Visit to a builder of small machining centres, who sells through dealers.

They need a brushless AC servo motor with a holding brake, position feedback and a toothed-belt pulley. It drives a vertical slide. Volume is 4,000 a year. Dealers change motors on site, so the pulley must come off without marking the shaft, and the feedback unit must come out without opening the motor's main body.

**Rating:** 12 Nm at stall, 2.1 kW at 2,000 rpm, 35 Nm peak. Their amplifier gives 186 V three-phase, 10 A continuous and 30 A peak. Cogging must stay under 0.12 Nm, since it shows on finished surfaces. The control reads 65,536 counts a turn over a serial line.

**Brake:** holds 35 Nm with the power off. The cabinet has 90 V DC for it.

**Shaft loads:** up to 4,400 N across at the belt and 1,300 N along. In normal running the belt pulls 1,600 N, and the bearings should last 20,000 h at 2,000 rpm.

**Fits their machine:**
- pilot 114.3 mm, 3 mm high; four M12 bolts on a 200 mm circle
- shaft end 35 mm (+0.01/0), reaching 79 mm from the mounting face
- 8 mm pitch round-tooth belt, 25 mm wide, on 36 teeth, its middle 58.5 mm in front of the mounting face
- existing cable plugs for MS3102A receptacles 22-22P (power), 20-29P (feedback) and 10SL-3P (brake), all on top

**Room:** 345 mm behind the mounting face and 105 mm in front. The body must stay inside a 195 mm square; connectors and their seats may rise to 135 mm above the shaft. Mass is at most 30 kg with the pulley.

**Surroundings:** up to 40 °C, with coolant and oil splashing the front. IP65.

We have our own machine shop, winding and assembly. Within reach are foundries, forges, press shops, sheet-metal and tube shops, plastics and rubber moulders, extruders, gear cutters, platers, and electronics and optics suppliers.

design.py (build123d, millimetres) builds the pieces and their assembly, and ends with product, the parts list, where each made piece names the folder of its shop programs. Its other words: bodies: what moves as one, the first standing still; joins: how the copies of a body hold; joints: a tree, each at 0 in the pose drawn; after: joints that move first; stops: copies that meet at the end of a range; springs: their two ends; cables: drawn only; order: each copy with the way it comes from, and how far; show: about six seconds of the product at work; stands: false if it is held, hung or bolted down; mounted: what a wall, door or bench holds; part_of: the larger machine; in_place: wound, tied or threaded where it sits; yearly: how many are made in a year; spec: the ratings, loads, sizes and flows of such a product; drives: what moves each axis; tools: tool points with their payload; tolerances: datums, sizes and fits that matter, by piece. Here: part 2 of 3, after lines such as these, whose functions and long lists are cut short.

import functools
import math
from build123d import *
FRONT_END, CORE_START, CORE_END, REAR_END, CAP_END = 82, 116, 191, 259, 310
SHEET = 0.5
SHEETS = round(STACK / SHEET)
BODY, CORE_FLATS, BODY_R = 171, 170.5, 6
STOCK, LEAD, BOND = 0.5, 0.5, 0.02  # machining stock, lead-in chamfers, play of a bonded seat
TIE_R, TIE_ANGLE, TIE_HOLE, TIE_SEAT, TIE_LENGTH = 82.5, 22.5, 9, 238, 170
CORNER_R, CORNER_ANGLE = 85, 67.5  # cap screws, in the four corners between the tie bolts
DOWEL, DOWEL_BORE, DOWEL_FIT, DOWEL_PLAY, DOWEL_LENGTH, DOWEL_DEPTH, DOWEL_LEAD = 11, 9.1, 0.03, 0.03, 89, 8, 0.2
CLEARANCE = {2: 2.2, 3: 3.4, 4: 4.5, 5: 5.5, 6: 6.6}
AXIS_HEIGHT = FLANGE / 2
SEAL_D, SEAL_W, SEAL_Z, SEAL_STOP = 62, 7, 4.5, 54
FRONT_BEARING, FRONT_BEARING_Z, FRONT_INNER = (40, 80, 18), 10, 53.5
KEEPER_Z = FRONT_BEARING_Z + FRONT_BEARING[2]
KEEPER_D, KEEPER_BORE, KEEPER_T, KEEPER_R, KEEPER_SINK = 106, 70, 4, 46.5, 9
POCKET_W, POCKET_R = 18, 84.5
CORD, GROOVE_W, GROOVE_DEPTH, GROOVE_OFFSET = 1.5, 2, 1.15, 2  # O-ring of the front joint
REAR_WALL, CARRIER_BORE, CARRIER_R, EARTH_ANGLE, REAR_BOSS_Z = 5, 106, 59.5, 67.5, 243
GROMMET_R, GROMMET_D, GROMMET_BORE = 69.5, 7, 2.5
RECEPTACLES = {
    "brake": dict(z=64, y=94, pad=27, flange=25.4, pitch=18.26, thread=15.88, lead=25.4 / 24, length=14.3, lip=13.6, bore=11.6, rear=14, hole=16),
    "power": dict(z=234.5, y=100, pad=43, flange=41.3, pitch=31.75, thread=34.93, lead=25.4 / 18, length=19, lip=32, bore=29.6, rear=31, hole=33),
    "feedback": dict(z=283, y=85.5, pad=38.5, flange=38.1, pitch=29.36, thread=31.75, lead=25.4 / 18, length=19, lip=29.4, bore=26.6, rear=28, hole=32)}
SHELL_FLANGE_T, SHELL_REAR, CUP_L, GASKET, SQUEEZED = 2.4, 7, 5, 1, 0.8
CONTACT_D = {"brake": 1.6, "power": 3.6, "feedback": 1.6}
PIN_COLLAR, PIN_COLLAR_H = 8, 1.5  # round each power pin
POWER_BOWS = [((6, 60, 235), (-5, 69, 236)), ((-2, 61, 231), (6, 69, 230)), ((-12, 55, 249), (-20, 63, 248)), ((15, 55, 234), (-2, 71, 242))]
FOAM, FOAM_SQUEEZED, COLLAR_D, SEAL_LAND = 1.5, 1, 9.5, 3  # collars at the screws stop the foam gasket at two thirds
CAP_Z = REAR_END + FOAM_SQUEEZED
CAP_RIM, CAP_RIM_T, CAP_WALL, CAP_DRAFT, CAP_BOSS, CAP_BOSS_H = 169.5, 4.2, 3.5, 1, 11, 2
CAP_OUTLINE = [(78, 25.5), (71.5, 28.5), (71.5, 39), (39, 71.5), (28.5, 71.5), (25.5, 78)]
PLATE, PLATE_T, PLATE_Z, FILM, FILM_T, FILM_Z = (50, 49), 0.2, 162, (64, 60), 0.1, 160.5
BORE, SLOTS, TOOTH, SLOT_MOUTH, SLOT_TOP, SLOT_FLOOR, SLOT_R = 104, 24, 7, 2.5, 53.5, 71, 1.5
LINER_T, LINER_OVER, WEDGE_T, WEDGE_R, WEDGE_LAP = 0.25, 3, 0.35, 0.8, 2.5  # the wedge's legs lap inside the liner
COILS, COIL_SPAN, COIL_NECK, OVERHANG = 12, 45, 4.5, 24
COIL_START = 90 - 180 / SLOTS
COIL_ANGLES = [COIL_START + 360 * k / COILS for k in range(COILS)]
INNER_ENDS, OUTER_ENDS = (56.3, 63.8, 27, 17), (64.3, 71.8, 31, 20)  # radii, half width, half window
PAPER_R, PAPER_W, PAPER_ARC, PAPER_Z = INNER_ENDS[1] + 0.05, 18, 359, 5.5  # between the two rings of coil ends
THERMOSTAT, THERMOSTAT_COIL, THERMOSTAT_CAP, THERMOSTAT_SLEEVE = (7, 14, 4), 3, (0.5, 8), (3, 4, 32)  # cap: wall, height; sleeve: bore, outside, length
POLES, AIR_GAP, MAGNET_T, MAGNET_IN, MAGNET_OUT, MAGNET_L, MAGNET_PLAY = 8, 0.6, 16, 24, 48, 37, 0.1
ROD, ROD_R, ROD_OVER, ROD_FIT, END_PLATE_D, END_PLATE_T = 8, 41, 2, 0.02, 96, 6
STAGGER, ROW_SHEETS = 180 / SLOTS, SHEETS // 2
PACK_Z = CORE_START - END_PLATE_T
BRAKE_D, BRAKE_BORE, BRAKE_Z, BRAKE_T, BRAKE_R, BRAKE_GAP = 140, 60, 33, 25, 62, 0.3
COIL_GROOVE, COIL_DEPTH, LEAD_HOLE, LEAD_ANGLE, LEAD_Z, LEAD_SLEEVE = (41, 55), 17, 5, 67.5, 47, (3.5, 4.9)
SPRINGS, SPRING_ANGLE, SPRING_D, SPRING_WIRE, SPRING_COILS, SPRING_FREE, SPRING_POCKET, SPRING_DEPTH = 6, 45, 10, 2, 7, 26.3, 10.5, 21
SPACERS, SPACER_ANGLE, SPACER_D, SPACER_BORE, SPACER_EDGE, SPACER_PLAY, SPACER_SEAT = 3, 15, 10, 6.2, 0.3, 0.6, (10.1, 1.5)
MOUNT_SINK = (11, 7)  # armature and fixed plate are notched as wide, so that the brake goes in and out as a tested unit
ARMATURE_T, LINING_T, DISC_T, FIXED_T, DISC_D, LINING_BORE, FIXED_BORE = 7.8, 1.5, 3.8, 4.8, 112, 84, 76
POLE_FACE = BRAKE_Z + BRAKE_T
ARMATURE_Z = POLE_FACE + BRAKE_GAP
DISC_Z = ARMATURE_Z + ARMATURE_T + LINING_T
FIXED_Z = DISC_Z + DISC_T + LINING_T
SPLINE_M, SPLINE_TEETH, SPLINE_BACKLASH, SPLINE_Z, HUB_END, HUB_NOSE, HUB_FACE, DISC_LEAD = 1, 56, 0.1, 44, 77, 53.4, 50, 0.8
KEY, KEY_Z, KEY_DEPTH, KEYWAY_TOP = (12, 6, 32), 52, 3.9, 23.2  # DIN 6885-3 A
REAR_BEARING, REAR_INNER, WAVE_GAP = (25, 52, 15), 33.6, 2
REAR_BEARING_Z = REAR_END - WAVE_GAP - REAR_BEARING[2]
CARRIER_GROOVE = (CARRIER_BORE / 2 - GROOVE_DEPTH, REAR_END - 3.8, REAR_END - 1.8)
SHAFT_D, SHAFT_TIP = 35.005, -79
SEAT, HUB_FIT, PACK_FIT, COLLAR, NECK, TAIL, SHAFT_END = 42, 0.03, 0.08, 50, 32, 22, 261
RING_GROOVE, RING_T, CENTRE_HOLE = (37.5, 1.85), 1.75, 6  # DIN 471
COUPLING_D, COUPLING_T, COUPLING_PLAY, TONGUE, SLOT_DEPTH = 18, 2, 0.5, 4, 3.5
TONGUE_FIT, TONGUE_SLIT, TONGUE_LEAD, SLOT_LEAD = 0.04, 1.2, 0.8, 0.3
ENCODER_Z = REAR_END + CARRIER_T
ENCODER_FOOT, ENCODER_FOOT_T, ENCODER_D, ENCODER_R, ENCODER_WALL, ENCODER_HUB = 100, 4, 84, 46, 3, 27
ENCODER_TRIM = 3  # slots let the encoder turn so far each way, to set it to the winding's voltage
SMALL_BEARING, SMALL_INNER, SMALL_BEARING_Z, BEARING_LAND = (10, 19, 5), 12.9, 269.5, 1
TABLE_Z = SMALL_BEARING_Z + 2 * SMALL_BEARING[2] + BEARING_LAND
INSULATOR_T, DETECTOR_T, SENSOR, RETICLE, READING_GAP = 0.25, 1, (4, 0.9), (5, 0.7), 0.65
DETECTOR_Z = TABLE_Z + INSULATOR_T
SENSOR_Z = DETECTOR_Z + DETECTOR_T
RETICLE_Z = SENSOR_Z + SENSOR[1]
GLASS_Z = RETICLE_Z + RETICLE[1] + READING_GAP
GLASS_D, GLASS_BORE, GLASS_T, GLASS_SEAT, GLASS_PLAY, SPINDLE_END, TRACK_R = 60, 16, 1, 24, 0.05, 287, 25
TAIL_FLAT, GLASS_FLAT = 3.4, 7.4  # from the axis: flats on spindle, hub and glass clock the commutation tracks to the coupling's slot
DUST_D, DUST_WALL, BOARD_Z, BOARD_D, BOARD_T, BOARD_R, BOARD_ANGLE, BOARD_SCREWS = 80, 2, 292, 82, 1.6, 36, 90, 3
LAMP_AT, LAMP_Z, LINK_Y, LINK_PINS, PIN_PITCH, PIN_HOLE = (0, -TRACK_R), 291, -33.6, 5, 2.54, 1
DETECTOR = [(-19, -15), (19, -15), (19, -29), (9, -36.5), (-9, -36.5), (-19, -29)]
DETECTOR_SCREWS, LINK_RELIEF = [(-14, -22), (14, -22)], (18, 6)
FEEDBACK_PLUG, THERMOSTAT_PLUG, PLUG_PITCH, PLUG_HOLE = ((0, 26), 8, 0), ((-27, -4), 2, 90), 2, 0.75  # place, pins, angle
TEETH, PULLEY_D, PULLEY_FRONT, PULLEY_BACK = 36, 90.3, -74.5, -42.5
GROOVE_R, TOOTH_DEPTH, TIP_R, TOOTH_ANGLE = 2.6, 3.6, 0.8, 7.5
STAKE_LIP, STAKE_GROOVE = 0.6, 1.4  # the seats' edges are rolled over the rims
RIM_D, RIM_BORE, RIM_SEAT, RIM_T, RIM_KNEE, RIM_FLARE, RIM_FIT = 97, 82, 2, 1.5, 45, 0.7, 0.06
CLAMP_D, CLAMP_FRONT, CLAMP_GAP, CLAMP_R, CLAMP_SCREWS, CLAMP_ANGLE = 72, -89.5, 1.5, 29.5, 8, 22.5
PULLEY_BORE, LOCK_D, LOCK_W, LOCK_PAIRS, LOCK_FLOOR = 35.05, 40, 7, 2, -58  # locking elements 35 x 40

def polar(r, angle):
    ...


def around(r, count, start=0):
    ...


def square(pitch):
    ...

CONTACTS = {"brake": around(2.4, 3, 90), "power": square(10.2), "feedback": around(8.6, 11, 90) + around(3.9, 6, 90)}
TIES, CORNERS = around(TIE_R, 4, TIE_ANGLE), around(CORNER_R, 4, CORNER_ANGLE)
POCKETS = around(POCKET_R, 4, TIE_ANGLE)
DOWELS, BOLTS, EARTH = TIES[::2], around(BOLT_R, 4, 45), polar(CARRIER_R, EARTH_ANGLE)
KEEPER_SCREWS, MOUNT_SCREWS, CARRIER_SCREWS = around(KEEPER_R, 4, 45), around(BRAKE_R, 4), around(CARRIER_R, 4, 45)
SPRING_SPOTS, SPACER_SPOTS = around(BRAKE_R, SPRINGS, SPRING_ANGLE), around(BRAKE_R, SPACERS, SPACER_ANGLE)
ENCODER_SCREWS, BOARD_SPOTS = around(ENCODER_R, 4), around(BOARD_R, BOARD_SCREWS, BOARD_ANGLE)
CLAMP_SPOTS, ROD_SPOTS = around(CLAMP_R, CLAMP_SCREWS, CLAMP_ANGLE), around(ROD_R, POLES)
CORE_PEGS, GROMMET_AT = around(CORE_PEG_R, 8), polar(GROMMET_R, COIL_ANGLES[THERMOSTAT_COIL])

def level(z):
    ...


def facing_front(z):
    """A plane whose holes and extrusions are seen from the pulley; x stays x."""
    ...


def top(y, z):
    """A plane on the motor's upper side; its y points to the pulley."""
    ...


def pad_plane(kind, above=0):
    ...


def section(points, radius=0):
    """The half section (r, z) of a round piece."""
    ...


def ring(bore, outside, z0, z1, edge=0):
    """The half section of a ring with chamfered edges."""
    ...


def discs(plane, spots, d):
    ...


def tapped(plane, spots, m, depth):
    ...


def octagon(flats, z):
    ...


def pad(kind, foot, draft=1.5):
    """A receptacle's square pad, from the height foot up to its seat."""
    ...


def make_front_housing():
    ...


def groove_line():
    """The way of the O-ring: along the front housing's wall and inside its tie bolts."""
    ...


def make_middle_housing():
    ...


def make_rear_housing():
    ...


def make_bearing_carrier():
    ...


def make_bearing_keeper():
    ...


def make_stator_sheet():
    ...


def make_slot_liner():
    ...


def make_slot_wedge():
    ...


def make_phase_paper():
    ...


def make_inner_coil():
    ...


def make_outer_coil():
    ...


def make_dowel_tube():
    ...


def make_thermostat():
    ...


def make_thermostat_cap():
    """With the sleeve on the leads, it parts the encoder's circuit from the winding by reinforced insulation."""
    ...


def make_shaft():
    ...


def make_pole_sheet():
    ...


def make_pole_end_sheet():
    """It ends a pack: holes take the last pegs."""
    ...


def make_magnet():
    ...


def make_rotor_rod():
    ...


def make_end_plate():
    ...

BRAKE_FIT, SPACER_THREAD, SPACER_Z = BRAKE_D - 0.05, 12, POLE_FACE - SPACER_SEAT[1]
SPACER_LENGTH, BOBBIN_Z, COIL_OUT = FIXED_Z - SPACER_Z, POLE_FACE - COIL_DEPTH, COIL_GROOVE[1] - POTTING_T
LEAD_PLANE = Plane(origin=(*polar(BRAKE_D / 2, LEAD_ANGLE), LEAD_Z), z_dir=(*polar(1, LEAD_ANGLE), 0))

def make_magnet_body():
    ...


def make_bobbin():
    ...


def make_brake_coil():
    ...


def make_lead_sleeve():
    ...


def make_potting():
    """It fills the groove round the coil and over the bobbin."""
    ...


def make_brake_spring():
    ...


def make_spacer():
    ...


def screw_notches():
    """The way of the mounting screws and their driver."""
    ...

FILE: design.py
def make_armature():
    with BuildPart() as part:
        with BuildSketch():
            Circle((BRAKE_D - 1) / 2)
            Circle(BRAKE_BORE / 2, mode=Mode.SUBTRACT)
            with PolarLocations(BRAKE_R + SPACER_D, SPACERS, SPACER_ANGLE):
                SlotCenterToCenter(2 * SPACER_D, SPACER_D + SPACER_PLAY, mode=Mode.SUBTRACT)
            add(screw_notches(), mode=Mode.SUBTRACT)
        extrude(amount=ARMATURE_T)
    return part.part


def spline(tip, root, thinner):
    """Involute teeth of 20 degrees between two radii, thinner than half the pitch by that much."""
    pitch = SPLINE_M * SPLINE_TEETH / 2
    base = pitch * math.cos(math.radians(20))

    def half_angle(r):
        unrolled = [math.tan(a) - a for a in (math.acos(base / pitch), math.acos(min(base / r, 1)))]
        return math.degrees((math.pi * SPLINE_M / 2 - thinner) / (2 * pitch) + unrolled[0] - unrolled[1])

    with BuildSketch() as sketch:
        with BuildLine():
            for k in range(SPLINE_TEETH):
                middle, step = 360 * k / SPLINE_TEETH, 360 / SPLINE_TEETH
                for side in (-1, 1):
                    ThreePointArc(*[polar(r, middle + side * half_angle(r)) for r in (root, pitch, tip)])
                ThreePointArc(*[polar(tip, middle + side * half_angle(tip)) for side in (-1, 0, 1)])
                ThreePointArc(*[polar(root, middle + a) for a in (half_angle(root), step / 2, step - half_angle(root))])
        make_face()
    return sketch.sketch


SPLINE_TIP, SPLINE_ROOT = SPLINE_M * (SPLINE_TEETH / 2 + 1), SPLINE_M * (SPLINE_TEETH / 2 - 1.25)
DISC_BORE = SPLINE_M * (SPLINE_TEETH - 2)
HUB_OUTLINE = [(HUB_FACE / 2, KEEPER_Z), (HUB_NOSE / 2, KEEPER_Z + HUB_NOSE - HUB_FACE), (HUB_NOSE / 2, SPLINE_Z),
               (SPLINE_TIP, SPLINE_Z + SPLINE_TIP - HUB_NOSE / 2), (SPLINE_TIP, HUB_END)]


def make_brake_hub():
    with BuildPart() as part:
        extrude(spline(SPLINE_TIP + 0.2, SPLINE_ROOT, SPLINE_BACKLASH), amount=HUB_END, dir=(0, 0, 1))
        revolve(section([(SEAT / 2, KEEPER_Z), *HUB_OUTLINE, (SEAT / 2 + LEAD, HUB_END), (SEAT / 2, HUB_END - LEAD)]), Axis.Z, mode=Mode.INTERSECT)
        with BuildSketch(level(KEEPER_Z)):
            Rectangle(KEY[0], KEYWAY_TOP, align=(Align.CENTER, Align.MIN))
        extrude(amount=HUB_END - KEEPER_Z, mode=Mode.SUBTRACT)
    return part.part


def make_brake_disc():
    with BuildPart() as part:
        extrude(discs(level(0), [(0, 0)], DISC_D), amount=DISC_T)
        extrude(spline(SPLINE_TIP + 0.25, DISC_BORE / 2, 0), amount=DISC_T, dir=(0, 0, 1), mode=Mode.SUBTRACT)
        revolve(section([(0, DISC_T), (DISC_BORE / 2 + DISC_LEAD, DISC_T), (DISC_BORE / 2 - 1, DISC_T - DISC_LEAD - 1), (0, DISC_T - DISC_LEAD - 1)]), Axis.Z, mode=Mode.SUBTRACT)
    return part.part


def make_lining():
    with BuildPart() as part:
        revolve(ring(LINING_BORE, DISC_D, 0, LINING_T), Axis.Z)
    return part.part


def make_fixed_plate():
    with BuildPart() as part:
        revolve(ring(FIXED_BORE, BRAKE_D, 0, FIXED_T), Axis.Z)
        extrude(discs(level(0), SPACER_SPOTS, CLEARANCE[6]), amount=FIXED_T, mode=Mode.SUBTRACT)
        extrude(screw_notches(), amount=FIXED_T, mode=Mode.SUBTRACT)
    return part.part


# ---------------------------------------------------------------- encoder

COUPLING_Z = SHAFT_END + COUPLING_PLAY
SPINDLE_Z = COUPLING_Z + COUPLING_T + COUPLING_PLAY
SPINDLE_TAIL, TAIL_Z = 8, TABLE_Z - 0.3
SPINDLE_D, TAIL_D = SMALL_BEARING[0] - BOND, SPINDLE_TAIL - BOND
SPINDLE_OUTLINE = [(COUPLING_D / 2, SPINDLE_Z), (COUPLING_D / 2, SMALL_BEARING_Z - 0.7), (6, SMALL_BEARING_Z - 0.7), (6, SMALL_BEARING_Z), (SPINDLE_D / 2, SMALL_BEARING_Z),
                   (SPINDLE_D / 2, TABLE_Z - 0.6), (SPINDLE_D / 2 - 0.3, TAIL_Z), (TAIL_D / 2, TAIL_Z),
                   (TAIL_D / 2, SPINDLE_END - 0.3), (TAIL_D / 2 - 0.3, SPINDLE_END)]
DISC_HUB_OUTLINE = [(6, TABLE_Z), (6, TABLE_Z + 1), (GLASS_SEAT / 2, TABLE_Z + 1), (GLASS_SEAT / 2, GLASS_Z), (GLASS_BORE / 2 - GLASS_PLAY, GLASS_Z),
                    (GLASS_BORE / 2 - GLASS_PLAY, SPINDLE_END - LEAD), (GLASS_BORE / 2 - GLASS_PLAY - LEAD, SPINDLE_END)]
FOOT_FIT, SMALL_SEAT, LAND_D = ENCODER_FOOT - 0.1, (SMALL_BEARING[1] + BOND) / 2, 17
FOOT_CUT = [(FOOT_FIT / 2, ENCODER_Z + ENCODER_FOOT_T + 1), (FOOT_FIT / 2, ENCODER_Z + 0.3), (FOOT_FIT / 2 - 0.3, ENCODER_Z), (ENCODER_D / 2 - ENCODER_WALL - 1, ENCODER_Z)]
SMALL_BORE_CUT = [(SMALL_SEAT + 0.3, SMALL_BEARING_Z), (SMALL_SEAT, SMALL_BEARING_Z + 0.3), (SMALL_SEAT, SMALL_BEARING_Z + SMALL_BEARING[2]), (LAND_D / 2, SMALL_BEARING_Z + SMALL_BEARING[2]),
                  (LAND_D / 2, TABLE_Z - SMALL_BEARING[2]), (SMALL_SEAT, TABLE_Z - SMALL_BEARING[2]), (SMALL_SEAT, TABLE_Z)]
TABLE_T, TABLE_BOSS_Z = 3.5, TABLE_Z - 7


def make_coupling():
    """The middle of a cross-slot coupling. Each tongue is slit, and springs into its slot without backlash; it slides with 30 to 40 N."""
    side, slit = (TONGUE + TONGUE_FIT) / 2, TONGUE_SLIT / 2
    with BuildPart() as part:
        extrude(discs(level(0), [(0, 0)], COUPLING_D), amount=COUPLING_T)
        for plane in (Plane(origin=(0, 0, 0), x_dir=(0, 1, 0), z_dir=(-1, 0, 0)), Plane.XZ.shift_origin((0, 0, COUPLING_T))):
            with BuildSketch(plane):
                Polygon((slit, 0), (side, 0), (side, SLOT_DEPTH - TONGUE_LEAD), (side - TONGUE_LEAD, SLOT_DEPTH), (slit + 0.1, SLOT_DEPTH), align=None)
                mirror(about=Plane.YZ)
            extrude(amount=COUPLING_D / 2 - 1, both=True)
        extrude(discs(level(-SLOT_DEPTH), [(0, 0)], 7), amount=COUPLING_T + 2 * SLOT_DEPTH, mode=Mode.SUBTRACT)
    return part.part


@functools.cache
def encoder_casting():
    with BuildPart() as part:
        face, foot, back, under, skirt = ENCODER_Z - STOCK, ENCODER_Z + ENCODER_FOOT_T, TABLE_Z + STOCK, TABLE_Z - TABLE_T, ENCODER_D / 2
        revolve(section([(LAND_D / 2 - 0.4, SMALL_BEARING_Z), (ENCODER_HUB / 2 - 0.5, SMALL_BEARING_Z), (ENCODER_HUB / 2, under - 1), (ENCODER_HUB / 2 + 1, under),
                         (skirt - ENCODER_WALL - 1.7, under), (skirt - ENCODER_WALL - 0.7, under - 1), (skirt - ENCODER_WALL, face), (ENCODER_FOOT / 2 + 0.7, face),
                         (ENCODER_FOOT / 2 + 0.4, foot), (skirt + 0.8, foot), (skirt, foot + 0.8), (skirt - 0.5, back), (LAND_D / 2 - 1, back)]), Axis.Z)
        extrude(discs(level(under), BOARD_SPOTS, 7.5), amount=TABLE_BOSS_Z - under, taper=5)
    return part.part


def make_encoder_housing():
    with BuildPart() as part:
        add(encoder_casting())
        far, face = ENCODER_FOOT / 2 + 2, ENCODER_Z - 1
        revolve(section([*FOOT_CUT, (FOOT_CUT[-1][0], face), (far, face), (far, FOOT_CUT[0][1])]), Axis.Z, mode=Mode.SUBTRACT)
        revolve(section([(0, SMALL_BEARING_Z), *SMALL_BORE_CUT, (far, TABLE_Z), (far, TABLE_Z + 1), (0, TABLE_Z + 1)]), Axis.Z, mode=Mode.SUBTRACT)
        with BuildSketch(level(ENCODER_Z)):
            with PolarLocations(ENCODER_R, len(ENCODER_SCREWS)):
                SlotCenterToCenter(2 * ENCODER_TRIM, CLEARANCE[3], rotation=90)
        extrude(amount=ENCODER_FOOT_T, mode=Mode.SUBTRACT)
        extrude(discs(level(TABLE_Z), BOARD_SPOTS, 3), amount=TABLE_BOSS_Z - TABLE_Z, mode=Mode.SUBTRACT)
        extrude(discs(level(TABLE_Z), DETECTOR_SCREWS, 2), amount=-TABLE_T, mode=Mode.SUBTRACT)
        with BuildSketch(level(TABLE_Z)):
            with Locations((0, LINK_Y)):
                SlotOverall(*LINK_RELIEF)
        extrude(amount=-2, mode=Mode.SUBTRACT)
    return part.part


def flatted(z, d, flat):
    """A round with a flat on +X."""
    with BuildSketch(level(z)) as sketch:
        Circle(d / 2)
        with Locations((flat, 0)):
            Rectangle(d, d, align=(Align.MIN, Align.CENTER), mode=Mode.SUBTRACT)
    return sketch.sketch


def make_encoder_spindle():
    with BuildPart() as part:
        revolve(section([(0, SPINDLE_Z), *SPINDLE_OUTLINE, (0, SPINDLE_END)]), Axis.Z)
        with BuildSketch(Plane.XZ.shift_origin((0, 0, SPINDLE_Z))):
            Polygon((0, 0), (TONGUE / 2 + SLOT_LEAD, 0), (TONGUE / 2, SLOT_LEAD), (TONGUE / 2, SLOT_DEPTH), (0, SLOT_DEPTH), align=None)
            mirror(about=Plane.YZ)
        extrude(amount=COUPLING_D, both=True, mode=Mode.SUBTRACT)
        with Locations((TAIL_FLAT - BOND, 0, TAIL_Z)):
            Box(SPINDLE_TAIL, SPINDLE_TAIL, SPINDLE_END - TAIL_Z, align=(Align.MIN, Align.CENTER, Align.MIN), mode=Mode.SUBTRACT)
    return part.part


def make_disc_hub():
    with BuildPart() as part:
        revolve(section([(0, TABLE_Z), *DISC_HUB_OUTLINE, (0, SPINDLE_END)]), Axis.Z)
        extrude(flatted(TABLE_Z, SPINDLE_TAIL, TAIL_FLAT), amount=SPINDLE_END - TABLE_Z, mode=Mode.SUBTRACT)
        with Locations((GLASS_FLAT - GLASS_PLAY, 0, GLASS_Z)):
            Box(GLASS_BORE, GLASS_BORE, SPINDLE_END - GLASS_Z, align=(Align.MIN, Align.CENTER, Align.MIN), mode=Mode.SUBTRACT)
    return part.part


def make_code_disc():
    """The chromium pattern is on the face toward the reticle."""
    with BuildPart() as part:
        extrude(discs(level(GLASS_Z), [(0, 0)], GLASS_D), amount=GLASS_T)
        extrude(flatted(GLASS_Z, GLASS_BORE, GLASS_FLAT), amount=GLASS_T, mode=Mode.SUBTRACT)
    return part.part


def tile(side, height):
    with BuildPart() as part:
        Box(side, side, height, align=(Align.CENTER, Align.CENTER, Align.MIN))
    return part.part


def make_sensor():
    return tile(*SENSOR)


def make_reticle():
    """The chromium gratings are on the face toward the disc."""
    return tile(*RETICLE)


LAMP_D, LAMP_RIM, LAMP_L, LAMP_LENS, LAMP_PLAY, LAMP_SEAT_Z, SHELF_T = 4.7, 5.4, 5.5, 1.2, 0.1, LAMP_Z - 0.5, 3  # a TO-46 can


def make_dust_ring():
    """It shuts dust out from the disc, spaces the main board and holds the lamp over the track."""
    with BuildPart() as part:
        height, outer = BOARD_Z - TABLE_Z, DUST_D / 2
        revolve(section([(outer - DUST_WALL, TABLE_Z), (outer, TABLE_Z), (outer - 0.2, BOARD_Z), (outer - DUST_WALL - 0.2, BOARD_Z)]), Axis.Z)
        extrude(discs(level(BOARD_Z), BOARD_SPOTS, 7), amount=-height, taper=1)
        extrude(discs(level(TABLE_Z), BOARD_SPOTS, CLEARANCE[3] + 0.2), amount=height, taper=0.6, mode=Mode.SUBTRACT)
        with BuildSketch(level(BOARD_Z)):
            with Locations((0, (LAMP_AT[1] + LAMP_D - outer) / 2)):
                Rectangle(22, outer + LAMP_AT[1] + LAMP_D)
            Circle(outer - 1, mode=Mode.INTERSECT)
            with Locations((0, LINK_Y)):
                RectangleRounded(LINK_PINS * PIN_PITCH + 1, 2 * PIN_PITCH + 0.6, 0.8, mode=Mode.SUBTRACT)
            with Locations(LAMP_AT):
                Circle((LAMP_D + LAMP_PLAY) / 2, mode=Mode.SUBTRACT)
        extrude(amount=-SHELF_T)
        extrude(discs(level(BOARD_Z), [LAMP_AT], LAMP_RIM + LAMP_PLAY), amount=LAMP_SEAT_Z - BOARD_Z, mode=Mode.SUBTRACT)
    return part.part


def pin_row(at, count, pitch, angle=0):
    return [(at[0] + x, at[1] + y) for x, y in (polar((k - (count - 1) / 2) * pitch, angle) for k in range(count))]


LINK_SPOTS = [spot for column in pin_row((0, LINK_Y), LINK_PINS, PIN_PITCH) for spot in pin_row(column, 2, PIN_PITCH, 90)]
LAMP_PINS = pin_row(LAMP_AT, 2, PIN_PITCH)
PLUG_PINS = [pin_row(at, count, PLUG_PITCH, angle) for at, count, angle in (FEEDBACK_PLUG, THERMOSTAT_PLUG)]


def make_main_board():
    with BuildPart() as part:
        extrude(discs(level(0), [(0, 0)], BOARD_D), amount=BOARD_T)
        for spots, d in ((BOARD_SPOTS, 3.2), (LINK_SPOTS, PIN_HOLE), (LAMP_PINS, 0.9), (PLUG_PINS[0] + PLUG_PINS[1], PLUG_HOLE)):
            extrude(discs(level(0), spots, d), amount=BOARD_T, mode=Mode.SUBTRACT)
    return part.part


def make_detector_board():
    with BuildPart() as part:
        with BuildSketch():
            Polygon(*DETECTOR[::-1], align=None)
        extrude(amount=DETECTOR_T)
        for spots, d in ((DETECTOR_SCREWS, CLEARANCE[2]), (LINK_SPOTS, PIN_HOLE)):
            extrude(discs(level(0), spots, d), amount=DETECTOR_T, mode=Mode.SUBTRACT)
    return part.part


def make_detector_insulator():
    """It keeps the detector board's copper off the earthed housing."""
    with BuildPart() as part:
        with BuildSketch():
            Polygon(*DETECTOR[::-1], align=None)
            with Locations((0, LINK_Y - PIN_PITCH)):
                RectangleRounded(LINK_PINS * PIN_PITCH + 1, 4 * PIN_PITCH, 1, mode=Mode.SUBTRACT)
            with Locations(*DETECTOR_SCREWS):
                Circle(CLEARANCE[2] / 2, mode=Mode.SUBTRACT)
        extrude(amount=INSULATOR_T)
    return part.part


def make_lamp():
    with BuildPart() as part:
        with BuildSketch(Plane.XZ):
            with BuildLine():
                can = Polyline((0, -LAMP_L), (0, 0), (LAMP_RIM / 2, 0), (LAMP_RIM / 2, LAMP_SEAT_Z - LAMP_Z), (LAMP_D / 2, LAMP_SEAT_Z - LAMP_Z), (LAMP_D / 2, LAMP_LENS - LAMP_L))
                TangentArc(can @ 0, can @ 1, tangent=(1, 0))
            make_face()
        revolve(axis=Axis.Z)
        extrude(discs(level(0), pin_row((0, 0), 2, PIN_PITCH), 0.6), amount=BOARD_Z + BOARD_T + 1 - LAMP_Z)
    return part.part


def make_board_link():
    """The strip of the header that joins the two boards."""
    with BuildPart() as part:
        with BuildSketch(level(SENSOR_Z)):
            with Locations((0, LINK_Y)):
                Rectangle(LINK_PINS * PIN_PITCH, 2 * PIN_PITCH)
        extrude(amount=PIN_PITCH)
        extrude(discs(level(SENSOR_Z), LINK_SPOTS, PIN_HOLE + BOND), amount=PIN_PITCH, mode=Mode.SUBTRACT)
    return part.part


def make_link_pin():
    with BuildPart() as part:
        extrude(discs(level(TABLE_Z - 0.8), [(0, 0)], PIN_HOLE), amount=BOARD_Z + BOARD_T + 1.8 - TABLE_Z)
    return part.part


PLUG_H = 8


def plug(count):
    """A JST PH header with its keyed plug."""
    with BuildPart() as part:
        with BuildSketch():
            with Locations((0, -0.55)):
                Rectangle((count - 1) * PLUG_PITCH + 3.9, 4.5)
        extrude(amount=PLUG_H - 2)
        with BuildSketch(level(PLUG_H - 2)):
            with Locations((0, -0.55)):
                Rectangle((count - 1) * PLUG_PITCH + 3, 3.4)
        extrude(amount=2)
        extrude(discs(level(0), pin_row((0, 0), count, PLUG_PITCH), 0.55), amount=-3)
    return part.part


def make_feedback_plug():
    return plug(FEEDBACK_PLUG[1])


def make_thermostat_plug():
    return plug(THERMOSTAT_PLUG[1])


# ---------------------------------------------------------------- cap, receptacles, gaskets, plate

def cap_outline(z, inset=0):
    points = [tuple(Vector(p).rotate(Axis.Z, 90 * k))[:2] for k in range(4) for p in CAP_OUTLINE]
    with BuildSketch(level(z)) as sketch:
        Polygon(*points, align=None)
        flutes = [v for v in sketch.vertices() if math.hypot(v.X, v.Y) < CAP_OUTLINE[0][0]]
        crests = [v for v in sketch.vertices() if v not in flutes]
        fillet(flutes, 3)
        fillet([v for v in sketch.vertices() if any(math.dist(tuple(v), tuple(c)) < 0.01 for c in crests)], 5)
        if inset:
            offset(amount=-inset)
    return sketch.sketch


def cap_channel():
    """Hollows the receptacle's pad from inside, between its screws."""
    size = RECEPTACLES["feedback"]
    with BuildPart() as part:
        with BuildSketch(level(CAP_Z)):
            with Locations((0, size["y"] - CAP_WALL - 10)):
                RectangleRounded(size["pitch"] - 5.6, 20, 2)
            with Locations((0, size["y"] - INSERT_DEPTH - 1.2 - 10)):
                RectangleRounded(size["pad"] - 2 * CAP_WALL + 1, 20, 1.5)
        extrude(amount=size["z"] + size["pad"] / 2 - CAP_WALL - CAP_Z, taper=CAP_DRAFT)
    return part.part


def cap_body(inset=0):
    with BuildPart() as part:
        extrude(cap_outline(CAP_Z, inset), amount=CAP_END - inset - CAP_Z)
        draft(part.faces().sort_by(Axis.Z)[1:-1], level(CAP_Z), CAP_DRAFT)
        fillet(part.edges().group_by(Axis.Z)[-1], 0.6 if inset else 2)
    return part.part


def cap_room():
    """The wall is thicker where it must seal round the pockets of the tie bolts."""
    with BuildPart() as part:
        add(cap_body(CAP_WALL))
        extrude(discs(level(CAP_Z), POCKETS, POCKET_W + 2 * SEAL_LAND), amount=CAP_END - CAP_Z, taper=-CAP_DRAFT, mode=Mode.SUBTRACT)
        add(cap_channel())
    return part.part


INSERT_HOLE, INSERT_DEPTH = 4, 5.5


def make_cap():
    with BuildPart() as part:
        add(cap_body())
        extrude(octagon(CAP_RIM, CAP_Z), amount=CAP_RIM_T, taper=CAP_DRAFT)
        seats = around(CORNER_R, 8, TIE_ANGLE)
        extrude(discs(level(CAP_Z + CAP_RIM_T), seats, CAP_BOSS), amount=CAP_BOSS_H, taper=5)
        add(pad("feedback", CAP_OUTLINE[0][0] - 2))
        extrude(discs(level(CAP_Z), CORNERS, COLLAR_D), amount=-FOAM_SQUEEZED, taper=3)
        add(cap_room(), mode=Mode.SUBTRACT)
        extrude(discs(level(REAR_END), CORNERS, CLEARANCE[5] + 0.3), amount=FOAM_SQUEEZED + CAP_RIM_T + CAP_BOSS_H, taper=1, mode=Mode.SUBTRACT)
        extrude(discs(level(CAP_Z), seats[::2], 6), amount=CAP_RIM_T - 1, taper=2, mode=Mode.SUBTRACT)
        extrude(discs(pad_plane("feedback"), [(0, 0)], RECEPTACLES["feedback"]["hole"] + 1), amount=-14, taper=1, mode=Mode.SUBTRACT)
        extrude(discs(pad_plane("feedback"), square(RECEPTACLES["feedback"]["pitch"]), INSERT_HOLE), amount=-INSERT_DEPTH, mode=Mode.SUBTRACT)
    return part.part


def make_cap_gasket():
    with BuildPart() as part:
        with BuildSketch():
            add(octagon(CAP_RIM, 0))
            add(cap_outline(0, CAP_WALL), mode=Mode.SUBTRACT)
            add(discs(level(0), POCKETS, POCKET_W + 2 * SEAL_LAND))
            add(octagon(CAP_RIM - 0.5, 0), mode=Mode.INTERSECT)
            with PolarLocations(CORNER_R + COLLAR_D / 2, 4, CORNER_ANGLE):
                SlotCenterToCenter(COLLAR_D, COLLAR_D + LEAD, mode=Mode.SUBTRACT)
        extrude(amount=FOAM)
    return part.part


def receptacle_flange(kind, bore):
    size = RECEPTACLES[kind]
    with BuildSketch() as sketch:
        RectangleRounded(size["flange"], size["flange"], (size["flange"] - size["pitch"]) / 2)
        Circle(bore / 2, mode=Mode.SUBTRACT)
        with Locations(*square(size["pitch"])):
            Circle(3.2 / 2, mode=Mode.SUBTRACT)
    return sketch.sketch


def gasket(kind):
    with BuildPart() as part:
        extrude(receptacle_flange(kind, RECEPTACLES[kind]["hole"]), amount=GASKET)
    return part.part


def receptacle(kind):
    """Shell and insert, with z = 0 at the underside of the flange."""
    size = RECEPTACLES[kind]
    mouth, floor = SHELL_FLANGE_T + size["length"], SHELL_FLANGE_T + 1
    with BuildPart() as part:
        extrude(receptacle_flange(kind, size["rear"]), amount=SHELL_FLANGE_T)
        revolve(section([(0, -SHELL_REAR), (size["rear"] / 2, -SHELL_REAR), (size["rear"] / 2, SHELL_FLANGE_T), (size["thread"] / 2, SHELL_FLANGE_T),
                         (size["thread"] / 2, mouth - 4), (size["lip"] / 2, mouth - 2.5), (size["lip"] / 2, mouth), (size["bore"] / 2, mouth),
                         (size["bore"] / 2, floor), (0, floor)]), Axis.Z)
        with BuildSketch(level(floor)):
            with Locations((0, -size["bore"] / 2)):
                Rectangle(1.6, 2)
        extrude(amount=mouth - floor - 1)
        if kind == "power":
            extrude(discs(level(floor), CONTACTS[kind], PIN_COLLAR), amount=PIN_COLLAR_H)
        extrude(discs(level(-SHELL_REAR), CONTACTS[kind], CONTACT_D[kind] + BOND), amount=SHELL_REAR + floor + PIN_COLLAR_H, mode=Mode.SUBTRACT)
    return part.part


def contact(kind):
    with BuildPart() as part:
        extrude(discs(level(-SHELL_REAR - CUP_L), [(0, 0)], CONTACT_D[kind]), amount=SHELL_REAR + CUP_L + RECEPTACLES[kind]["length"] - 1)
        fillet(part.edges().group_by(Axis.Z)[-1], 0.45 * CONTACT_D[kind])
    return part.part


def make_brake_gasket():
    return gasket("brake")


def make_power_gasket():
    return gasket("power")


def make_feedback_gasket():
    return gasket("feedback")


def make_rating_plate():
    with BuildPart() as part:
        with BuildSketch():
            RectangleRounded(*PLATE, 0.5)
        extrude(amount=PLATE_T)
    return part.part


def make_plate_film():
    with BuildPart() as part:
        with BuildSketch():
            RectangleRounded(*FILM, 1)
        extrude(amount=FILM_T)
    return part.part


# ---------------------------------------------------------------- pulley and clamp

RIM_SHAFT, CLAMP_THREAD = RIM_BORE + RIM_FIT, 12.5
TEETH_FRONT, TEETH_BACK, CLAMP_BACK, CLAMP_NOSE = PULLEY_FRONT + RIM_SEAT, PULLEY_BACK - RIM_SEAT, PULLEY_FRONT - CLAMP_GAP, LOCK_FLOOR - LOCK_PAIRS * LOCK_W
PULLEY_BORE_CUT = [(LOCK_D / 2 + LEAD, PULLEY_FRONT), (LOCK_D / 2, PULLEY_FRONT + LEAD), (LOCK_D / 2, LOCK_FLOOR), (PULLEY_BORE / 2, LOCK_FLOOR),
                   (PULLEY_BORE / 2, PULLEY_BACK - LEAD), (PULLEY_BORE / 2 + LEAD, PULLEY_BACK)]
RIM_OUTLINE = [(RIM_BORE / 2, 0), (RIM_KNEE, 0), (RIM_D / 2, RIM_FLARE), (RIM_D / 2, RIM_FLARE + RIM_T), (RIM_KNEE, RIM_T), (RIM_BORE / 2, RIM_T)]
CLAMP_BORE = PULLEY_BORE + 0.15
CLAMP_OUTLINE = [(CLAMP_D / 2 - LEAD, CLAMP_FRONT), (CLAMP_D / 2, CLAMP_FRONT + LEAD), (CLAMP_D / 2, CLAMP_BACK - LEAD), (CLAMP_D / 2 - LEAD, CLAMP_BACK),
                 (LOCK_D / 2 - 0.1, CLAMP_BACK), (LOCK_D / 2 - 0.1, CLAMP_NOSE - 0.3), (LOCK_D / 2 - 0.4, CLAMP_NOSE)]


def pulley_teeth(z):
    with BuildSketch(level(z)) as sketch:
        Circle(PULLEY_D / 2)
        with PolarLocations(PULLEY_D / 2 - TOOTH_DEPTH + 2 * GROOVE_R, TEETH, TOOTH_ANGLE):
            SlotCenterToCenter(2 * GROOVE_R, 2 * GROOVE_R, mode=Mode.SUBTRACT)
        fillet([v for v in sketch.vertices() if math.hypot(v.X, v.Y) > PULLEY_D / 2 - 0.01], TIP_R)
    return sketch.sketch


def pulley_blank():
    with BuildPart() as part:
        extrude(pulley_teeth(TEETH_FRONT), amount=TEETH_BACK - TEETH_FRONT)
        revolve(ring(LOCK_D - 10, RIM_SHAFT, PULLEY_FRONT, PULLEY_BACK, 0.3), Axis.Z)
        revolve(section([(0, PULLEY_FRONT), *PULLEY_BORE_CUT, (0, PULLEY_BACK)]), Axis.Z, mode=Mode.SUBTRACT)
        add(tapped(facing_front(PULLEY_FRONT), CLAMP_SPOTS, 5, CLAMP_THREAD), mode=Mode.SUBTRACT)
    return part.part


def make_pulley():
    with BuildPart() as part:
        add(pulley_blank())
        seat, proud = RIM_SHAFT / 2, RIM_SEAT - RIM_T
        for face, inward in ((PULLEY_FRONT, 1), (PULLEY_BACK, -1)):
            revolve(ring(RIM_SHAFT - 1, RIM_SHAFT + 2 * STAKE_LIP, face, face + inward * proud), Axis.Z)
            edge = seat - 0.3
            revolve(section([(edge - STAKE_GROOVE, face), (edge, face), (edge - STAKE_GROOVE / 2, face + inward * proud)]), Axis.Z, mode=Mode.SUBTRACT)
    return part.part


def make_pulley_rim():
    with BuildPart() as part:
        revolve(section(RIM_OUTLINE), Axis.Z)
    return part.part


def make_clamp_flange():
    with BuildPart() as part:
        revolve(section([(CLAMP_BORE / 2, CLAMP_FRONT + LEAD), (CLAMP_BORE / 2 + LEAD, CLAMP_FRONT), *CLAMP_OUTLINE, (CLAMP_BORE / 2, CLAMP_NOSE)]), Axis.Z)
        extrude(discs(level(CLAMP_FRONT), CLAMP_SPOTS, CLEARANCE[5]), amount=CLAMP_BACK - CLAMP_FRONT, mode=Mode.SUBTRACT)
    return part.part


def lock_ring(outer):
    """One of a pair of taper rings, as the screws wedge it: 0.04 tight on the shaft or in the pulley."""
    a, b, shift = SHAFT_D / 2 - 0.02, LOCK_D / 2 + 0.02, 1
    thin, thick = a + 0.4, b - 0.4
    slope = (thick - thin) / LOCK_W
    with BuildPart() as part:
        if outer:
            revolve(section([(thick - slope * shift, shift), (b, shift), (b, LOCK_W), (thin, LOCK_W)]), Axis.Z)
        else:
            revolve(section([(a, 0), (thick, 0), (thin + slope * shift, LOCK_W - shift), (a, LOCK_W - shift)]), Axis.Z)
    return part.part


# ---------------------------------------------------------------- standard parts

def cap_screw(m, length):
    head = {3: 5.5, 4: 7, 5: 8.5, 6: 10, 8: 13}[m]
    with BuildPart() as part:
        revolve(section([(0, -length), (0.4 * m, -length), (m / 2, 0.1 * m - length), (m / 2, 0), (head / 2, 0), (head / 2, 0.9 * m), (head / 2 - 0.1 * m, m), (0, m)]), Axis.Z)
        with BuildSketch(level(m)):
            RegularPolygon({3: 2.5, 4: 3, 5: 4, 6: 5, 8: 6}[m] / 2, 6, major_radius=False)
        extrude(amount=-0.55 * m, mode=Mode.SUBTRACT)
    return part.part

def pan_screw(m, length):
    head, height = {2: (4, 1.6), 3: (5.6, 2.4), 4: (8, 3.1)}[m]
    with BuildPart() as part:
        extrude(discs(level(0), [(0, 0)], head), amount=height)
        fillet(part.edges().group_by(Axis.Z)[-1], 0.55 * height)
        extrude(discs(level(0), [(0, 0)], m), amount=-length)
        with BuildSketch(level(height)):
            Rectangle(0.55 * head, 0.13 * head)
            Rectangle(0.13 * head, 0.55 * head)
        extrude(amount=-0.55 * height, mode=Mode.SUBTRACT)
    return part.part


def make_keeper_screw():
    with BuildPart() as part:
        revolve(section([(0, -12), (2, -12), (2, -2.48), (4.48, 0), (0, 0)]), Axis.Z)
        with BuildSketch():
            RegularPolygon(1.25, 6, major_radius=False)
        extrude(amount=-1.8, mode=Mode.SUBTRACT)
    return part.part


def sleeve(bore, outside, length, edge=0):
    with BuildPart() as part:
        revolve(ring(bore, outside, 0, length, edge), Axis.Z)
    return part.part


def make_insert():
    with BuildPart() as part:
        revolve(ring(3, INSERT_HOLE, -5, 0), Axis.Z)
    return part.part


def bearing_ring(bore, outside, width, parting, outer):
    """One ring of a sealed ball bearing. The outer one holds the row of balls, which runs in the inner one's race."""
    ball = 0.3 * (outside - bore)
    with BuildPart() as part:
        revolve(ring(parting + 0.2, outside, 0, width, 0.5) if outer else ring(bore, parting, 0, width, 0.5), Axis.Z)
        with Locations((0, 0, width / 2)):
            Torus((bore + outside) / 4, ball / 2 + 0.05 * (not outer), mode=Mode.ADD if outer else Mode.SUBTRACT)
    return part.part


def make_key():
    with BuildPart() as part:
        with BuildSketch():
            SlotOverall(KEY[2], KEY[0], rotation=90)
        extrude(amount=KEY[1])
    return part.part


def make_snap_ring():
    with BuildPart() as part:
        with BuildSketch():
            with Locations((0, -0.9)):
                Circle(RING_GROOVE[0] / 2 + 3.5)
            with PolarLocations(RING_GROOVE[0] / 2 + 3, 2, 78, 48):
                Circle(3)
            Circle(RING_GROOVE[0] / 2, mode=Mode.SUBTRACT)
            with PolarLocations(RING_GROOVE[0] / 2 + 3, 2, 78, 48):
                Circle(1.25, mode=Mode.SUBTRACT)
            Rectangle(3.5, SEAL_D, align=(Align.CENTER, Align.MIN), mode=Mode.SUBTRACT)
        extrude(amount=RING_T)
    return part.part


def make_oil_seal():
    """Its open side and lip face the machine, whose oil and coolant press the lip shut."""
    with BuildPart() as part:
        lip, case = FRONT_BEARING[0] / 2 - 0.2, SEAL_D / 2
        revolve(section([(case, 0), (case, SEAL_W), (case - 2, SEAL_W), (case - 2, 1.8), (lip + 3, 1.8), (lip + 3, SEAL_W - 1), (lip + 1, SEAL_W - 1),
                         (lip, SEAL_W - 2.2), (lip + 1.4, 1.5), (lip + 0.4, 0)]), Axis.Z)
    return part.part


def make_wave_washer():
    """Three waves. Free it is 3.8 high, and so presses in any gap from 1.5 to 2.5; it is drawn 2.3 high"""
    height = (WAVE_GAP + 0.3 - 0.5) / 2
    rims = [Edge.make_spline([Vector(*polar(r, 10 * k), height * (1 + math.cos(math.radians(30 * k)))) for k in range(36)], periodic=True) for r in (21.5, 25.5)]
    with BuildPart() as part:
        add(Solid.extrude(Face.make_surface_from_curves(*rims), (0, 0, 0.5)))
    return part.part


def make_joint_ring():
    with BuildPart() as part:
        line = groove_line()
        with BuildSketch(Plane(origin=line @ 0, z_dir=line % 0)):
            Circle(CORD / 2)
        sweep(path=line)
    return part.part


def make_carrier_ring():
    with BuildPart() as part:
        Torus(CARRIER_GROOVE[0] + CORD / 2, CORD / 2)
    return part.part


def make_grommet():
    with BuildPart() as part:
        r, bore = GROMMET_D / 2, GROMMET_BORE / 2
        revolve(section([(bore, -1.5), (r - 0.3, -1.5), (r + 0.6, 0), (r, 0), (r, REAR_WALL), (r + 0.8, REAR_WALL), (r + 0.8, REAR_WALL + 1.5), (bore, REAR_WALL + 1.5)]), Axis.Z)
    return part.part


def make_earth_tag():
    with BuildPart() as part:
        with BuildSketch():
            Circle(4)
            Rectangle(8, 3.6, align=(Align.MIN, Align.CENTER))
            Circle(2.15, mode=Mode.SUBTRACT)
        extrude(amount=0.8)
        extrude(discs(Plane.YZ.offset(7), [(0, 2)], 4), amount=6)
    return part.part


# ---------------------------------------------------------------- assembly

MOTOR = Plane(origin=(0, 0, AXIS_HEIGHT), x_dir=(0, 1, 0), z_dir=(1, 0, 0)).location
THERMOSTAT_ANGLE, COIL_END = COIL_ANGLES[THERMOSTAT_COIL], CORE_END + OVERHANG
THERMOSTAT_AT, THERMOSTAT_Z = polar(sum(OUTER_ENDS[:2]) / 2, THERMOSTAT_ANGLE), COIL_END + THERMOSTAT_CAP[0]


def at(z, spot=(0, 0), angle=0):
    return MOTOR * Pos(*spot, z) * Rot(0, 0, angle)


def reversed_at(z, spot=(0, 0), angle=0):
    return at(z, spot, angle) * Rot(180, 0, 0)


def in_row(row, pole, depth=0):
    """A place in the front (0) or the rear (1) row of poles, that far in from the row's end plate."""
    angle = 360 * pole / POLES
    return reversed_at(CORE_END - depth, angle=angle + STAGGER / 2) if row else at(CORE_START + depth, angle=angle - STAGGER / 2)


def on_pad(kind, above, spot=(0, 0)):
    return MOTOR * pad_plane(kind, above).location * Pos(*spot)


if __name__ == "__main__":
    stator_sheet, pole_sheet, liner, wedge, paper = make_stator_sheet(), make_pole_sheet(), make_slot_liner(), make_slot_wedge(), make_phase_paper()
    inner_coil, outer_coil, magnet, rod, end_plate = make_inner_coil(), make_outer_coil(), make_magnet(), make_rotor_rod(), make_end_plate()
    spring, spacer, lining, rim, dowel = make_brake_spring(), make_spacer(), make_lining(), make_pulley_rim(), make_dowel_tube()
    tie_bolt, brake_screw, cover_screw, clamp_screw = cap_screw(8, TIE_LENGTH), cap_screw(6, 30), cap_screw(5, 16), cap_screw(5, 25)
    keeper_screw, encoder_screw, board_screw, detector_screw, shell_screw = make_keeper_screw(), cap_screw(3, 10), pan_screw(3, 20), pan_screw(2, 5), pan_screw(3, 8)
    small_inner, small_outer = sleeve(SMALL_BEARING[0], SMALL_INNER, SMALL_BEARING[2]), sleeve(SMALL_INNER + 0.2, *SMALL_BEARING[1:], 0.2)
    inner_lock, outer_lock, insert, pins = lock_ring(False), lock_ring(True), make_insert(), {kind: contact(kind) for kind in RECEPTACLES}
    small_stations, lock_stations = (SMALL_BEARING_Z, TABLE_Z - SMALL_BEARING[2]), [LOCK_FLOOR - LOCK_W * (k + 1) for k in range(LOCK_PAIRS)]
    slot_angles, packs = [360 * k / SLOTS for k in range(SLOTS)], [(row, pole) for row in range(2) for pole in range(POLES)]
    end_sheet, link_pin = make_pole_end_sheet(), make_link_pin()
    assembly = Compound(children=[
        at(0) * make_front_housing(),  # Front housing-1
        at(0) * make_middle_housing(),  # Middle housing-1
        at(0) * make_rear_housing(),  # Rear housing-1
        at(0) * make_bearing_carrier(),  # Bearing carrier-1
        at(0) * make_cap(),  # Cap-1
        at(REAR_END + (FOAM_SQUEEZED - FOAM) / 2) * make_cap_gasket(),  # Cap gasket-1
        *[at(TIE_SEAT, p) * tie_bolt for p in TIES],  # Tie bolt
        *[at((CORE_START + CORE_END - DOWEL_LENGTH) / 2, p) * dowel for p in DOWELS],  # Dowel tube
        *[at(ENCODER_Z, p) * cover_screw for p in CARRIER_SCREWS],  # Carrier screw
        *[at(CAP_Z + CAP_RIM_T + CAP_BOSS_H, p) * cover_screw for p in CORNERS],  # Cap screw
        at(GROOVE_DEPTH - CORD / 2) * make_joint_ring(),  # Joint O-ring-1
        at(sum(CARRIER_GROOVE[1:]) / 2) * make_carrier_ring(),  # Carrier O-ring-1
        reversed_at(SEAL_Z) * make_oil_seal(),  # Oil seal-1
        at(FRONT_BEARING_Z) * bearing_ring(*FRONT_BEARING, FRONT_INNER, False),  # Front bearing inner ring-1
        at(FRONT_BEARING_Z) * bearing_ring(*FRONT_BEARING, FRONT_INNER, True),  # Front bearing outer ring-1
        at(KEEPER_Z) * make_bearing_keeper(),  # Bearing keeper-1
        *[at(KEEPER_Z + KEEPER_T - 0.02, p) * keeper_screw for p in KEEPER_SCREWS],  # Keeper screw
        at(FRONT_BEARING_Z - RING_T) * make_snap_ring(),  # Snap ring-1
        at(REAR_BEARING_Z) * bearing_ring(*REAR_BEARING, REAR_INNER, False),  # Rear bearing inner ring-1
        at(REAR_BEARING_Z) * bearing_ring(*REAR_BEARING, REAR_INNER, True),  # Rear bearing outer ring-1
        at(REAR_END - WAVE_GAP - 0.3) * make_wave_washer(),  # Wave washer-1
        *[at(CORE_START + k * SHEET) * stator_sheet for k in range(SHEETS)],  # Stator sheet
        *[at(CORE_START - LINER_OVER, angle=a) * liner for a in slot_angles],  # Slot liner
        *[at(CORE_START - LINER_OVER, angle=a) * wedge for a in slot_angles],  # Slot wedge
        *[at(CORE_START, angle=a) * inner_coil for a in COIL_ANGLES[::2]],  # Inner coil
        *[at(CORE_START, angle=a) * outer_coil for a in COIL_ANGLES[1::2]],  # Outer coil
        *[at(z) * paper for z in (CORE_START - PAPER_Z - PAPER_W, CORE_END + PAPER_Z)],  # Phase paper
        at(COIL_END, THERMOSTAT_AT, THERMOSTAT_ANGLE) * make_thermostat_cap(),  # Thermostat cap-1
        at(THERMOSTAT_Z, THERMOSTAT_AT, THERMOSTAT_ANGLE) * make_thermostat(),  # Thermostat-1
        at(THERMOSTAT_Z + THERMOSTAT[2], GROMMET_AT) * sleeve(*THERMOSTAT_SLEEVE),  # Thermostat sleeve-1
        at(REAR_END - REAR_WALL, GROMMET_AT) * make_grommet(),  # Grommet-1
        reversed_at(REAR_BOSS_Z, EARTH, 180) * make_earth_tag(),  # Earth tag-1
        reversed_at(REAR_BOSS_Z - 0.8, EARTH) * sleeve(4.3, 9, 0.5),  # Earth washer-1
        reversed_at(REAR_BOSS_Z - 1.3, EARTH) * pan_screw(4, 10),  # Earth screw-1
        at(0) * make_shaft(),  # Shaft-1
        *[at(z) * end_plate for z in (PACK_Z, CORE_END)],  # End plate
        *[at(PACK_Z - ROD_OVER, p) * rod for p in ROD_SPOTS],  # Rotor rod
        *[in_row(row, pole, k * SHEET) * pole_sheet for row, pole in packs for k in range(ROW_SHEETS - 1)],  # Pole sheet
        *[in_row(row, pole, (ROW_SHEETS - 1) * SHEET) * end_sheet for row, pole in packs],  # Pole end sheet
        *[in_row(row, pole + 0.5) * magnet for row, pole in packs],  # Magnet
        MOTOR * top(SEAT / 2 - KEY_DEPTH, KEY_Z).location * make_key(),  # Key-1
        at(0) * make_brake_hub(),  # Brake hub-1
        at(0) * make_magnet_body(),  # Magnet body-1
        at(0) * make_bobbin(),  # Bobbin-1
        at(0) * make_brake_coil(),  # Brake coil-1
        MOTOR * LEAD_PLANE.location * Rot(180, 0, 0) * make_lead_sleeve(),  # Lead sleeve-1
        at(0) * make_potting(),  # Potting-1
        *[at(POLE_FACE - MOUNT_SINK[1], p) * brake_screw for p in MOUNT_SCREWS],  # Mounting screw
        *[at(POLE_FACE - SPRING_DEPTH, p) * spring for p in SPRING_SPOTS],  # Brake spring
        *[at(SPACER_Z, p) * spacer for p in SPACER_SPOTS],  # Spacer
        at(ARMATURE_Z) * make_armature(),  # Armature-1
        at(DISC_Z) * make_brake_disc(),  # Brake disc-1
        *[at(z) * lining for z in (DISC_Z - LINING_T, DISC_Z + DISC_T)],  # Lining
        at(FIXED_Z) * make_fixed_plate(),  # Fixed plate-1
        *[at(FIXED_Z + FIXED_T, p) * brake_screw for p in SPACER_SPOTS],  # Plate screw
        at(COUPLING_Z) * make_coupling(),  # Coupling-1
        at(0) * make_encoder_housing(),  # Encoder housing-1
        *[at(ENCODER_Z + ENCODER_FOOT_T, p) * encoder_screw for p in ENCODER_SCREWS],  # Encoder screw
        *[at(z) * small_inner for z in small_stations],  # Encoder bearing inner ring
        *[at(z) * small_outer for z in small_stations],  # Encoder bearing outer ring
        at(0) * make_encoder_spindle(),  # Encoder spindle-1
        at(0) * make_disc_hub(),  # Disc hub-1
        at(0) * make_code_disc(),  # Code disc-1
        at(TABLE_Z) * make_detector_insulator(),  # Detector insulator-1
        at(DETECTOR_Z) * make_detector_board(),  # Detector board-1
        at(SENSOR_Z, LAMP_AT) * make_sensor(),  # Sensor-1
        at(RETICLE_Z, LAMP_AT) * make_reticle(),  # Reticle-1
        *[at(SENSOR_Z, p) * detector_screw for p in DETECTOR_SCREWS],  # Detector screw
        at(0) * make_board_link(),  # Board link-1
        *[at(0, p) * link_pin for p in LINK_SPOTS],  # Link pin
        at(0) * make_dust_ring(),  # Dust ring-1
        at(LAMP_Z, LAMP_AT) * make_lamp(),  # Lamp-1
        at(BOARD_Z) * make_main_board(),  # Main board-1
        *[at(BOARD_Z + BOARD_T, p) * board_screw for p in BOARD_SPOTS],  # Board screw
        at(BOARD_Z + BOARD_T, FEEDBACK_PLUG[0], FEEDBACK_PLUG[2]) * make_feedback_plug(),  # Feedback plug-1
        at(BOARD_Z + BOARD_T, THERMOSTAT_PLUG[0], THERMOSTAT_PLUG[2]) * make_thermostat_plug(),  # Thermostat plug-1
        on_pad("brake", (SQUEEZED - GASKET) / 2) * make_brake_gasket(),  # Brake gasket-1
        on_pad("power", (SQUEEZED - GASKET) / 2) * make_power_gasket(),  # Power gasket-1
        on_pad("feedback", (SQUEEZED - GASKET) / 2) * make_feedback_gasket(),  # Feedback gasket-1
        on_pad("brake", SQUEEZED) * receptacle("brake"),  # Brake receptacle-1
        on_pad("power", SQUEEZED) * receptacle("power"),  # Power receptacle-1
        on_pad("feedback", SQUEEZED) * receptacle("feedback"),  # Feedback receptacle-1
        *[on_pad("brake", SQUEEZED, p) * pins["brake"] for p in CONTACTS["brake"]],  # Brake contact
        *[on_pad("power", SQUEEZED, p) * pins["power"] for p in CONTACTS["power"]],  # Power contact
        *[on_pad("feedback", SQUEEZED, p) * pins["feedback"] for p in CONTACTS["feedback"]],  # Feedback contact
        *[on_pad(kind, SQUEEZED + SHELL_FLANGE_T, p) * shell_screw for kind, size in RECEPTACLES.items() for p in square(size["pitch"])],  # Receptacle screw
        *[on_pad("feedback", 0, p) * insert for p in square(RECEPTACLES["feedback"]["pitch"])],  # Insert
        MOTOR * top(CORE_FLATS / 2, FILM_Z).location * make_plate_film(),  # Plate film-1
        MOTOR * top(CORE_FLATS / 2 + FILM_T, PLATE_Z).location * make_rating_plate(),  # Rating plate-1
        at(0) * make_pulley(),  # Pulley-1
        reversed_at(TEETH_FRONT) * rim,  # Pulley rim-1
        at(TEETH_BACK) * rim,  # Pulley rim-2
        *[at(z) * outer_lock for z in lock_stations],  # Outer taper ring
        *[at(z) * inner_lock for z in lock_stations],  # Inner taper ring
        at(0) * make_clamp_flange(),  # Clamp flange-1
        *[reversed_at(CLAMP_FRONT, p) * clamp_screw for p in CLAMP_SPOTS],  # Clamp screw
    ])


def copies(piece, count):
    return [f"{piece}-{k + 1}" for k in range(count)]


def point(x, y, z):
    """A place about the shaft's axis, in the product's frame."""
    return [z, x, AXIS_HEIGHT + y]


def way(x, y, z):
    return [z, x, y]


def made(name, material, finish, **words):
    return {name: {"folder": name.lower().replace(" ", "_"), "material": material, "finish": finish, **words}}


def bought(name, what, **words):
    return {name: {"bought": what, **words}}


def unit(name, what, finish, material, grams, **words):
    return bought(name, what, finish=finish, material=material, grams=grams, **words)


def put(names, source, travel):
    return {"put": [names] if isinstance(names, str) else names, "from": source, "travel": travel}


def interlocked(name, sheets):
    """A pack as it leaves the die."""
    return {"group": name, "steps": [{"put": sheets[:1]}, *[put(sheet, FROM_REAR, 2) for sheet in sheets[1:]]]}


def fit_receptacle(kind):
    return put(f"{kind.title()} gasket-1", FROM_ABOVE, 10), put(SHELLS[kind], FROM_ABOVE, 20), put(SHELL_SCREWS[kind], FROM_ABOVE, 35)


def wire(d, colour, *stations):
    return {"d": d, "finish": colour + " plastic", "through": [["frame", point(*p), way(*heading)] for p, heading in stations]}


def along_ends(r, z, start, end):
    """Stations on an arc behind the coil ends."""
    steps = max(round(abs(end - start) / 30), 1)
    return [((*polar(r, a), z), (*polar(1, a + math.copysign(90, end - start)), 0)) for a in (start + (end - start) * k / steps for k in range(steps + 1))]


def coil_end(k, side):
    """Where a coil's start (-1) or finish (1) leaves its rear arch: radius and angle."""
    return sum((OUTER_ENDS if k % 2 else INNER_ENDS)[:2]) / 2, COIL_START + 360 * k / COILS + 9 * side


def link(first, last, lane, sides=(1, -1)):
    """A sleeved lead from one coil to another, in one of the lanes behind the coil ends."""
    (r0, a0), (r1, a1), end = coil_end(first, sides[0]), coil_end(last, sides[1]), COIL_END
    turn = math.copysign(min(12, abs(a1 - a0) / 2 - 1), a1 - a0)
    return [((*polar(r0, a0), end), REARWARD), *along_ends(*lane, a0 + turn, a1 - turn), ((*polar(r1, a1), end), FORWARD)]


def cup(kind, k):
    """The solder cup of a contact."""
    x, y = CONTACTS[kind][k]
    return x, RECEPTACLES[kind]["y"] + SQUEEZED - SHELL_REAR - CUP_L, RECEPTACLES[kind]["z"] - y


def plug_top(plug_number, k):
    return (*PLUG_PINS[plug_number][k], BOARD_Z + BOARD_T + PLUG_H)


def power_lead(start, heading, k):
    """Too short to reach the rotor; its bow, clear of the rotor's way in, lets the receptacle lift off its pad for soldering."""
    low, side = POWER_BOWS[k]
    return [(start, heading), (low, (math.copysign(1, side[0] - low[0]), 0, 0)), (side, UPWARD), (cup("power", k), UPWARD)]


def phase_lead(first, k):
    """It is laced and varnished to the coil end that it leaves."""
    return power_lead((*polar(*coil_end(first, -1)), COIL_END), REARWARD, k)


def earth_lead():
    return power_lead((EARTH[0] - 13, EARTH[1], REAR_BOSS_Z - 2), (-1, 0, 0), 2)


def brake_lead(k, side):
    """Round the top of the brake and back to its contact."""
    outward, z, r, turn = (*polar(1, LEAD_ANGLE), 0), LEAD_Z + side, BRAKE_D / 2 + 5 + side, 96
    x, y, end = cup("brake", k)
    return [((*polar(COIL_OUT, LEAD_ANGLE), z), outward), ((*polar(BRAKE_D / 2, LEAD_ANGLE), z), outward), *along_ends(r, z, LEAD_ANGLE + 4, turn),
            ((*polar(r, turn + 6), (z + end) / 2), REARWARD), ((*polar(r, turn), end), (*polar(1, turn - 90), 0)), ((x, y, end), UPWARD)]


def thermostat_lead(k):
    side, (x, y, z) = 1.2 * (k - 0.5), plug_top(1, k)
    return [*[((GROMMET_AT[0], GROMMET_AT[1] + side, station), REARWARD) for station in (THERMOSTAT_Z + THERMOSTAT[2], REAR_END - REAR_WALL - 4, REAR_END + 4)],
            ((x - 20, y, z + 4), (1, 0, 0)), ((x - 4.5, y, z + 4), (1, 0, 0)), ((x, y, z), FORWARD)]


def feedback_lead(k, pin):
    """A loop over the main board lets the cap come off far enough to pull the plug."""
    (x, y, z), end, r = plug_top(0, k), cup("feedback", pin), 27
    over = z + 3.5
    return [((x, y, z), REARWARD), ((x, y - 3.5, over), DOWNWARD), ((x, 5, over), DOWNWARD), ((r, 5 - r + x, over), (1, 0, 0)), ((2 * r - x, 5, over), UPWARD),
            ((2 * r - 4 - x, 32, over - 4), (-0.4, 1, -0.4)), ((r - 3, 58 - x / 2, end[2]), (-1, 0.3, 0)), ((end[0], end[1] - 4, end[2]), UPWARD), (end, UPWARD)]


REARWARD, FORWARD, UPWARD, DOWNWARD = (0, 0, 1), (0, 0, -1), (0, 1, 0), (0, -1, 0)
FROM_REAR, FROM_FRONT, FROM_ABOVE = way(*REARWARD), way(*FORWARD), way(*UPWARD)
BLACK, ALLOY, SHEET_STEEL = "#1b1c20 paint", "aluminium A380", "electrical steel M400-50A"
STATOR_SHEETS, POLE_SHEETS, END_SHEETS = copies("Stator sheet", SHEETS), copies("Pole sheet", 2 * POLES * (ROW_SHEETS - 1)), copies("Pole end sheet", 2 * POLES)
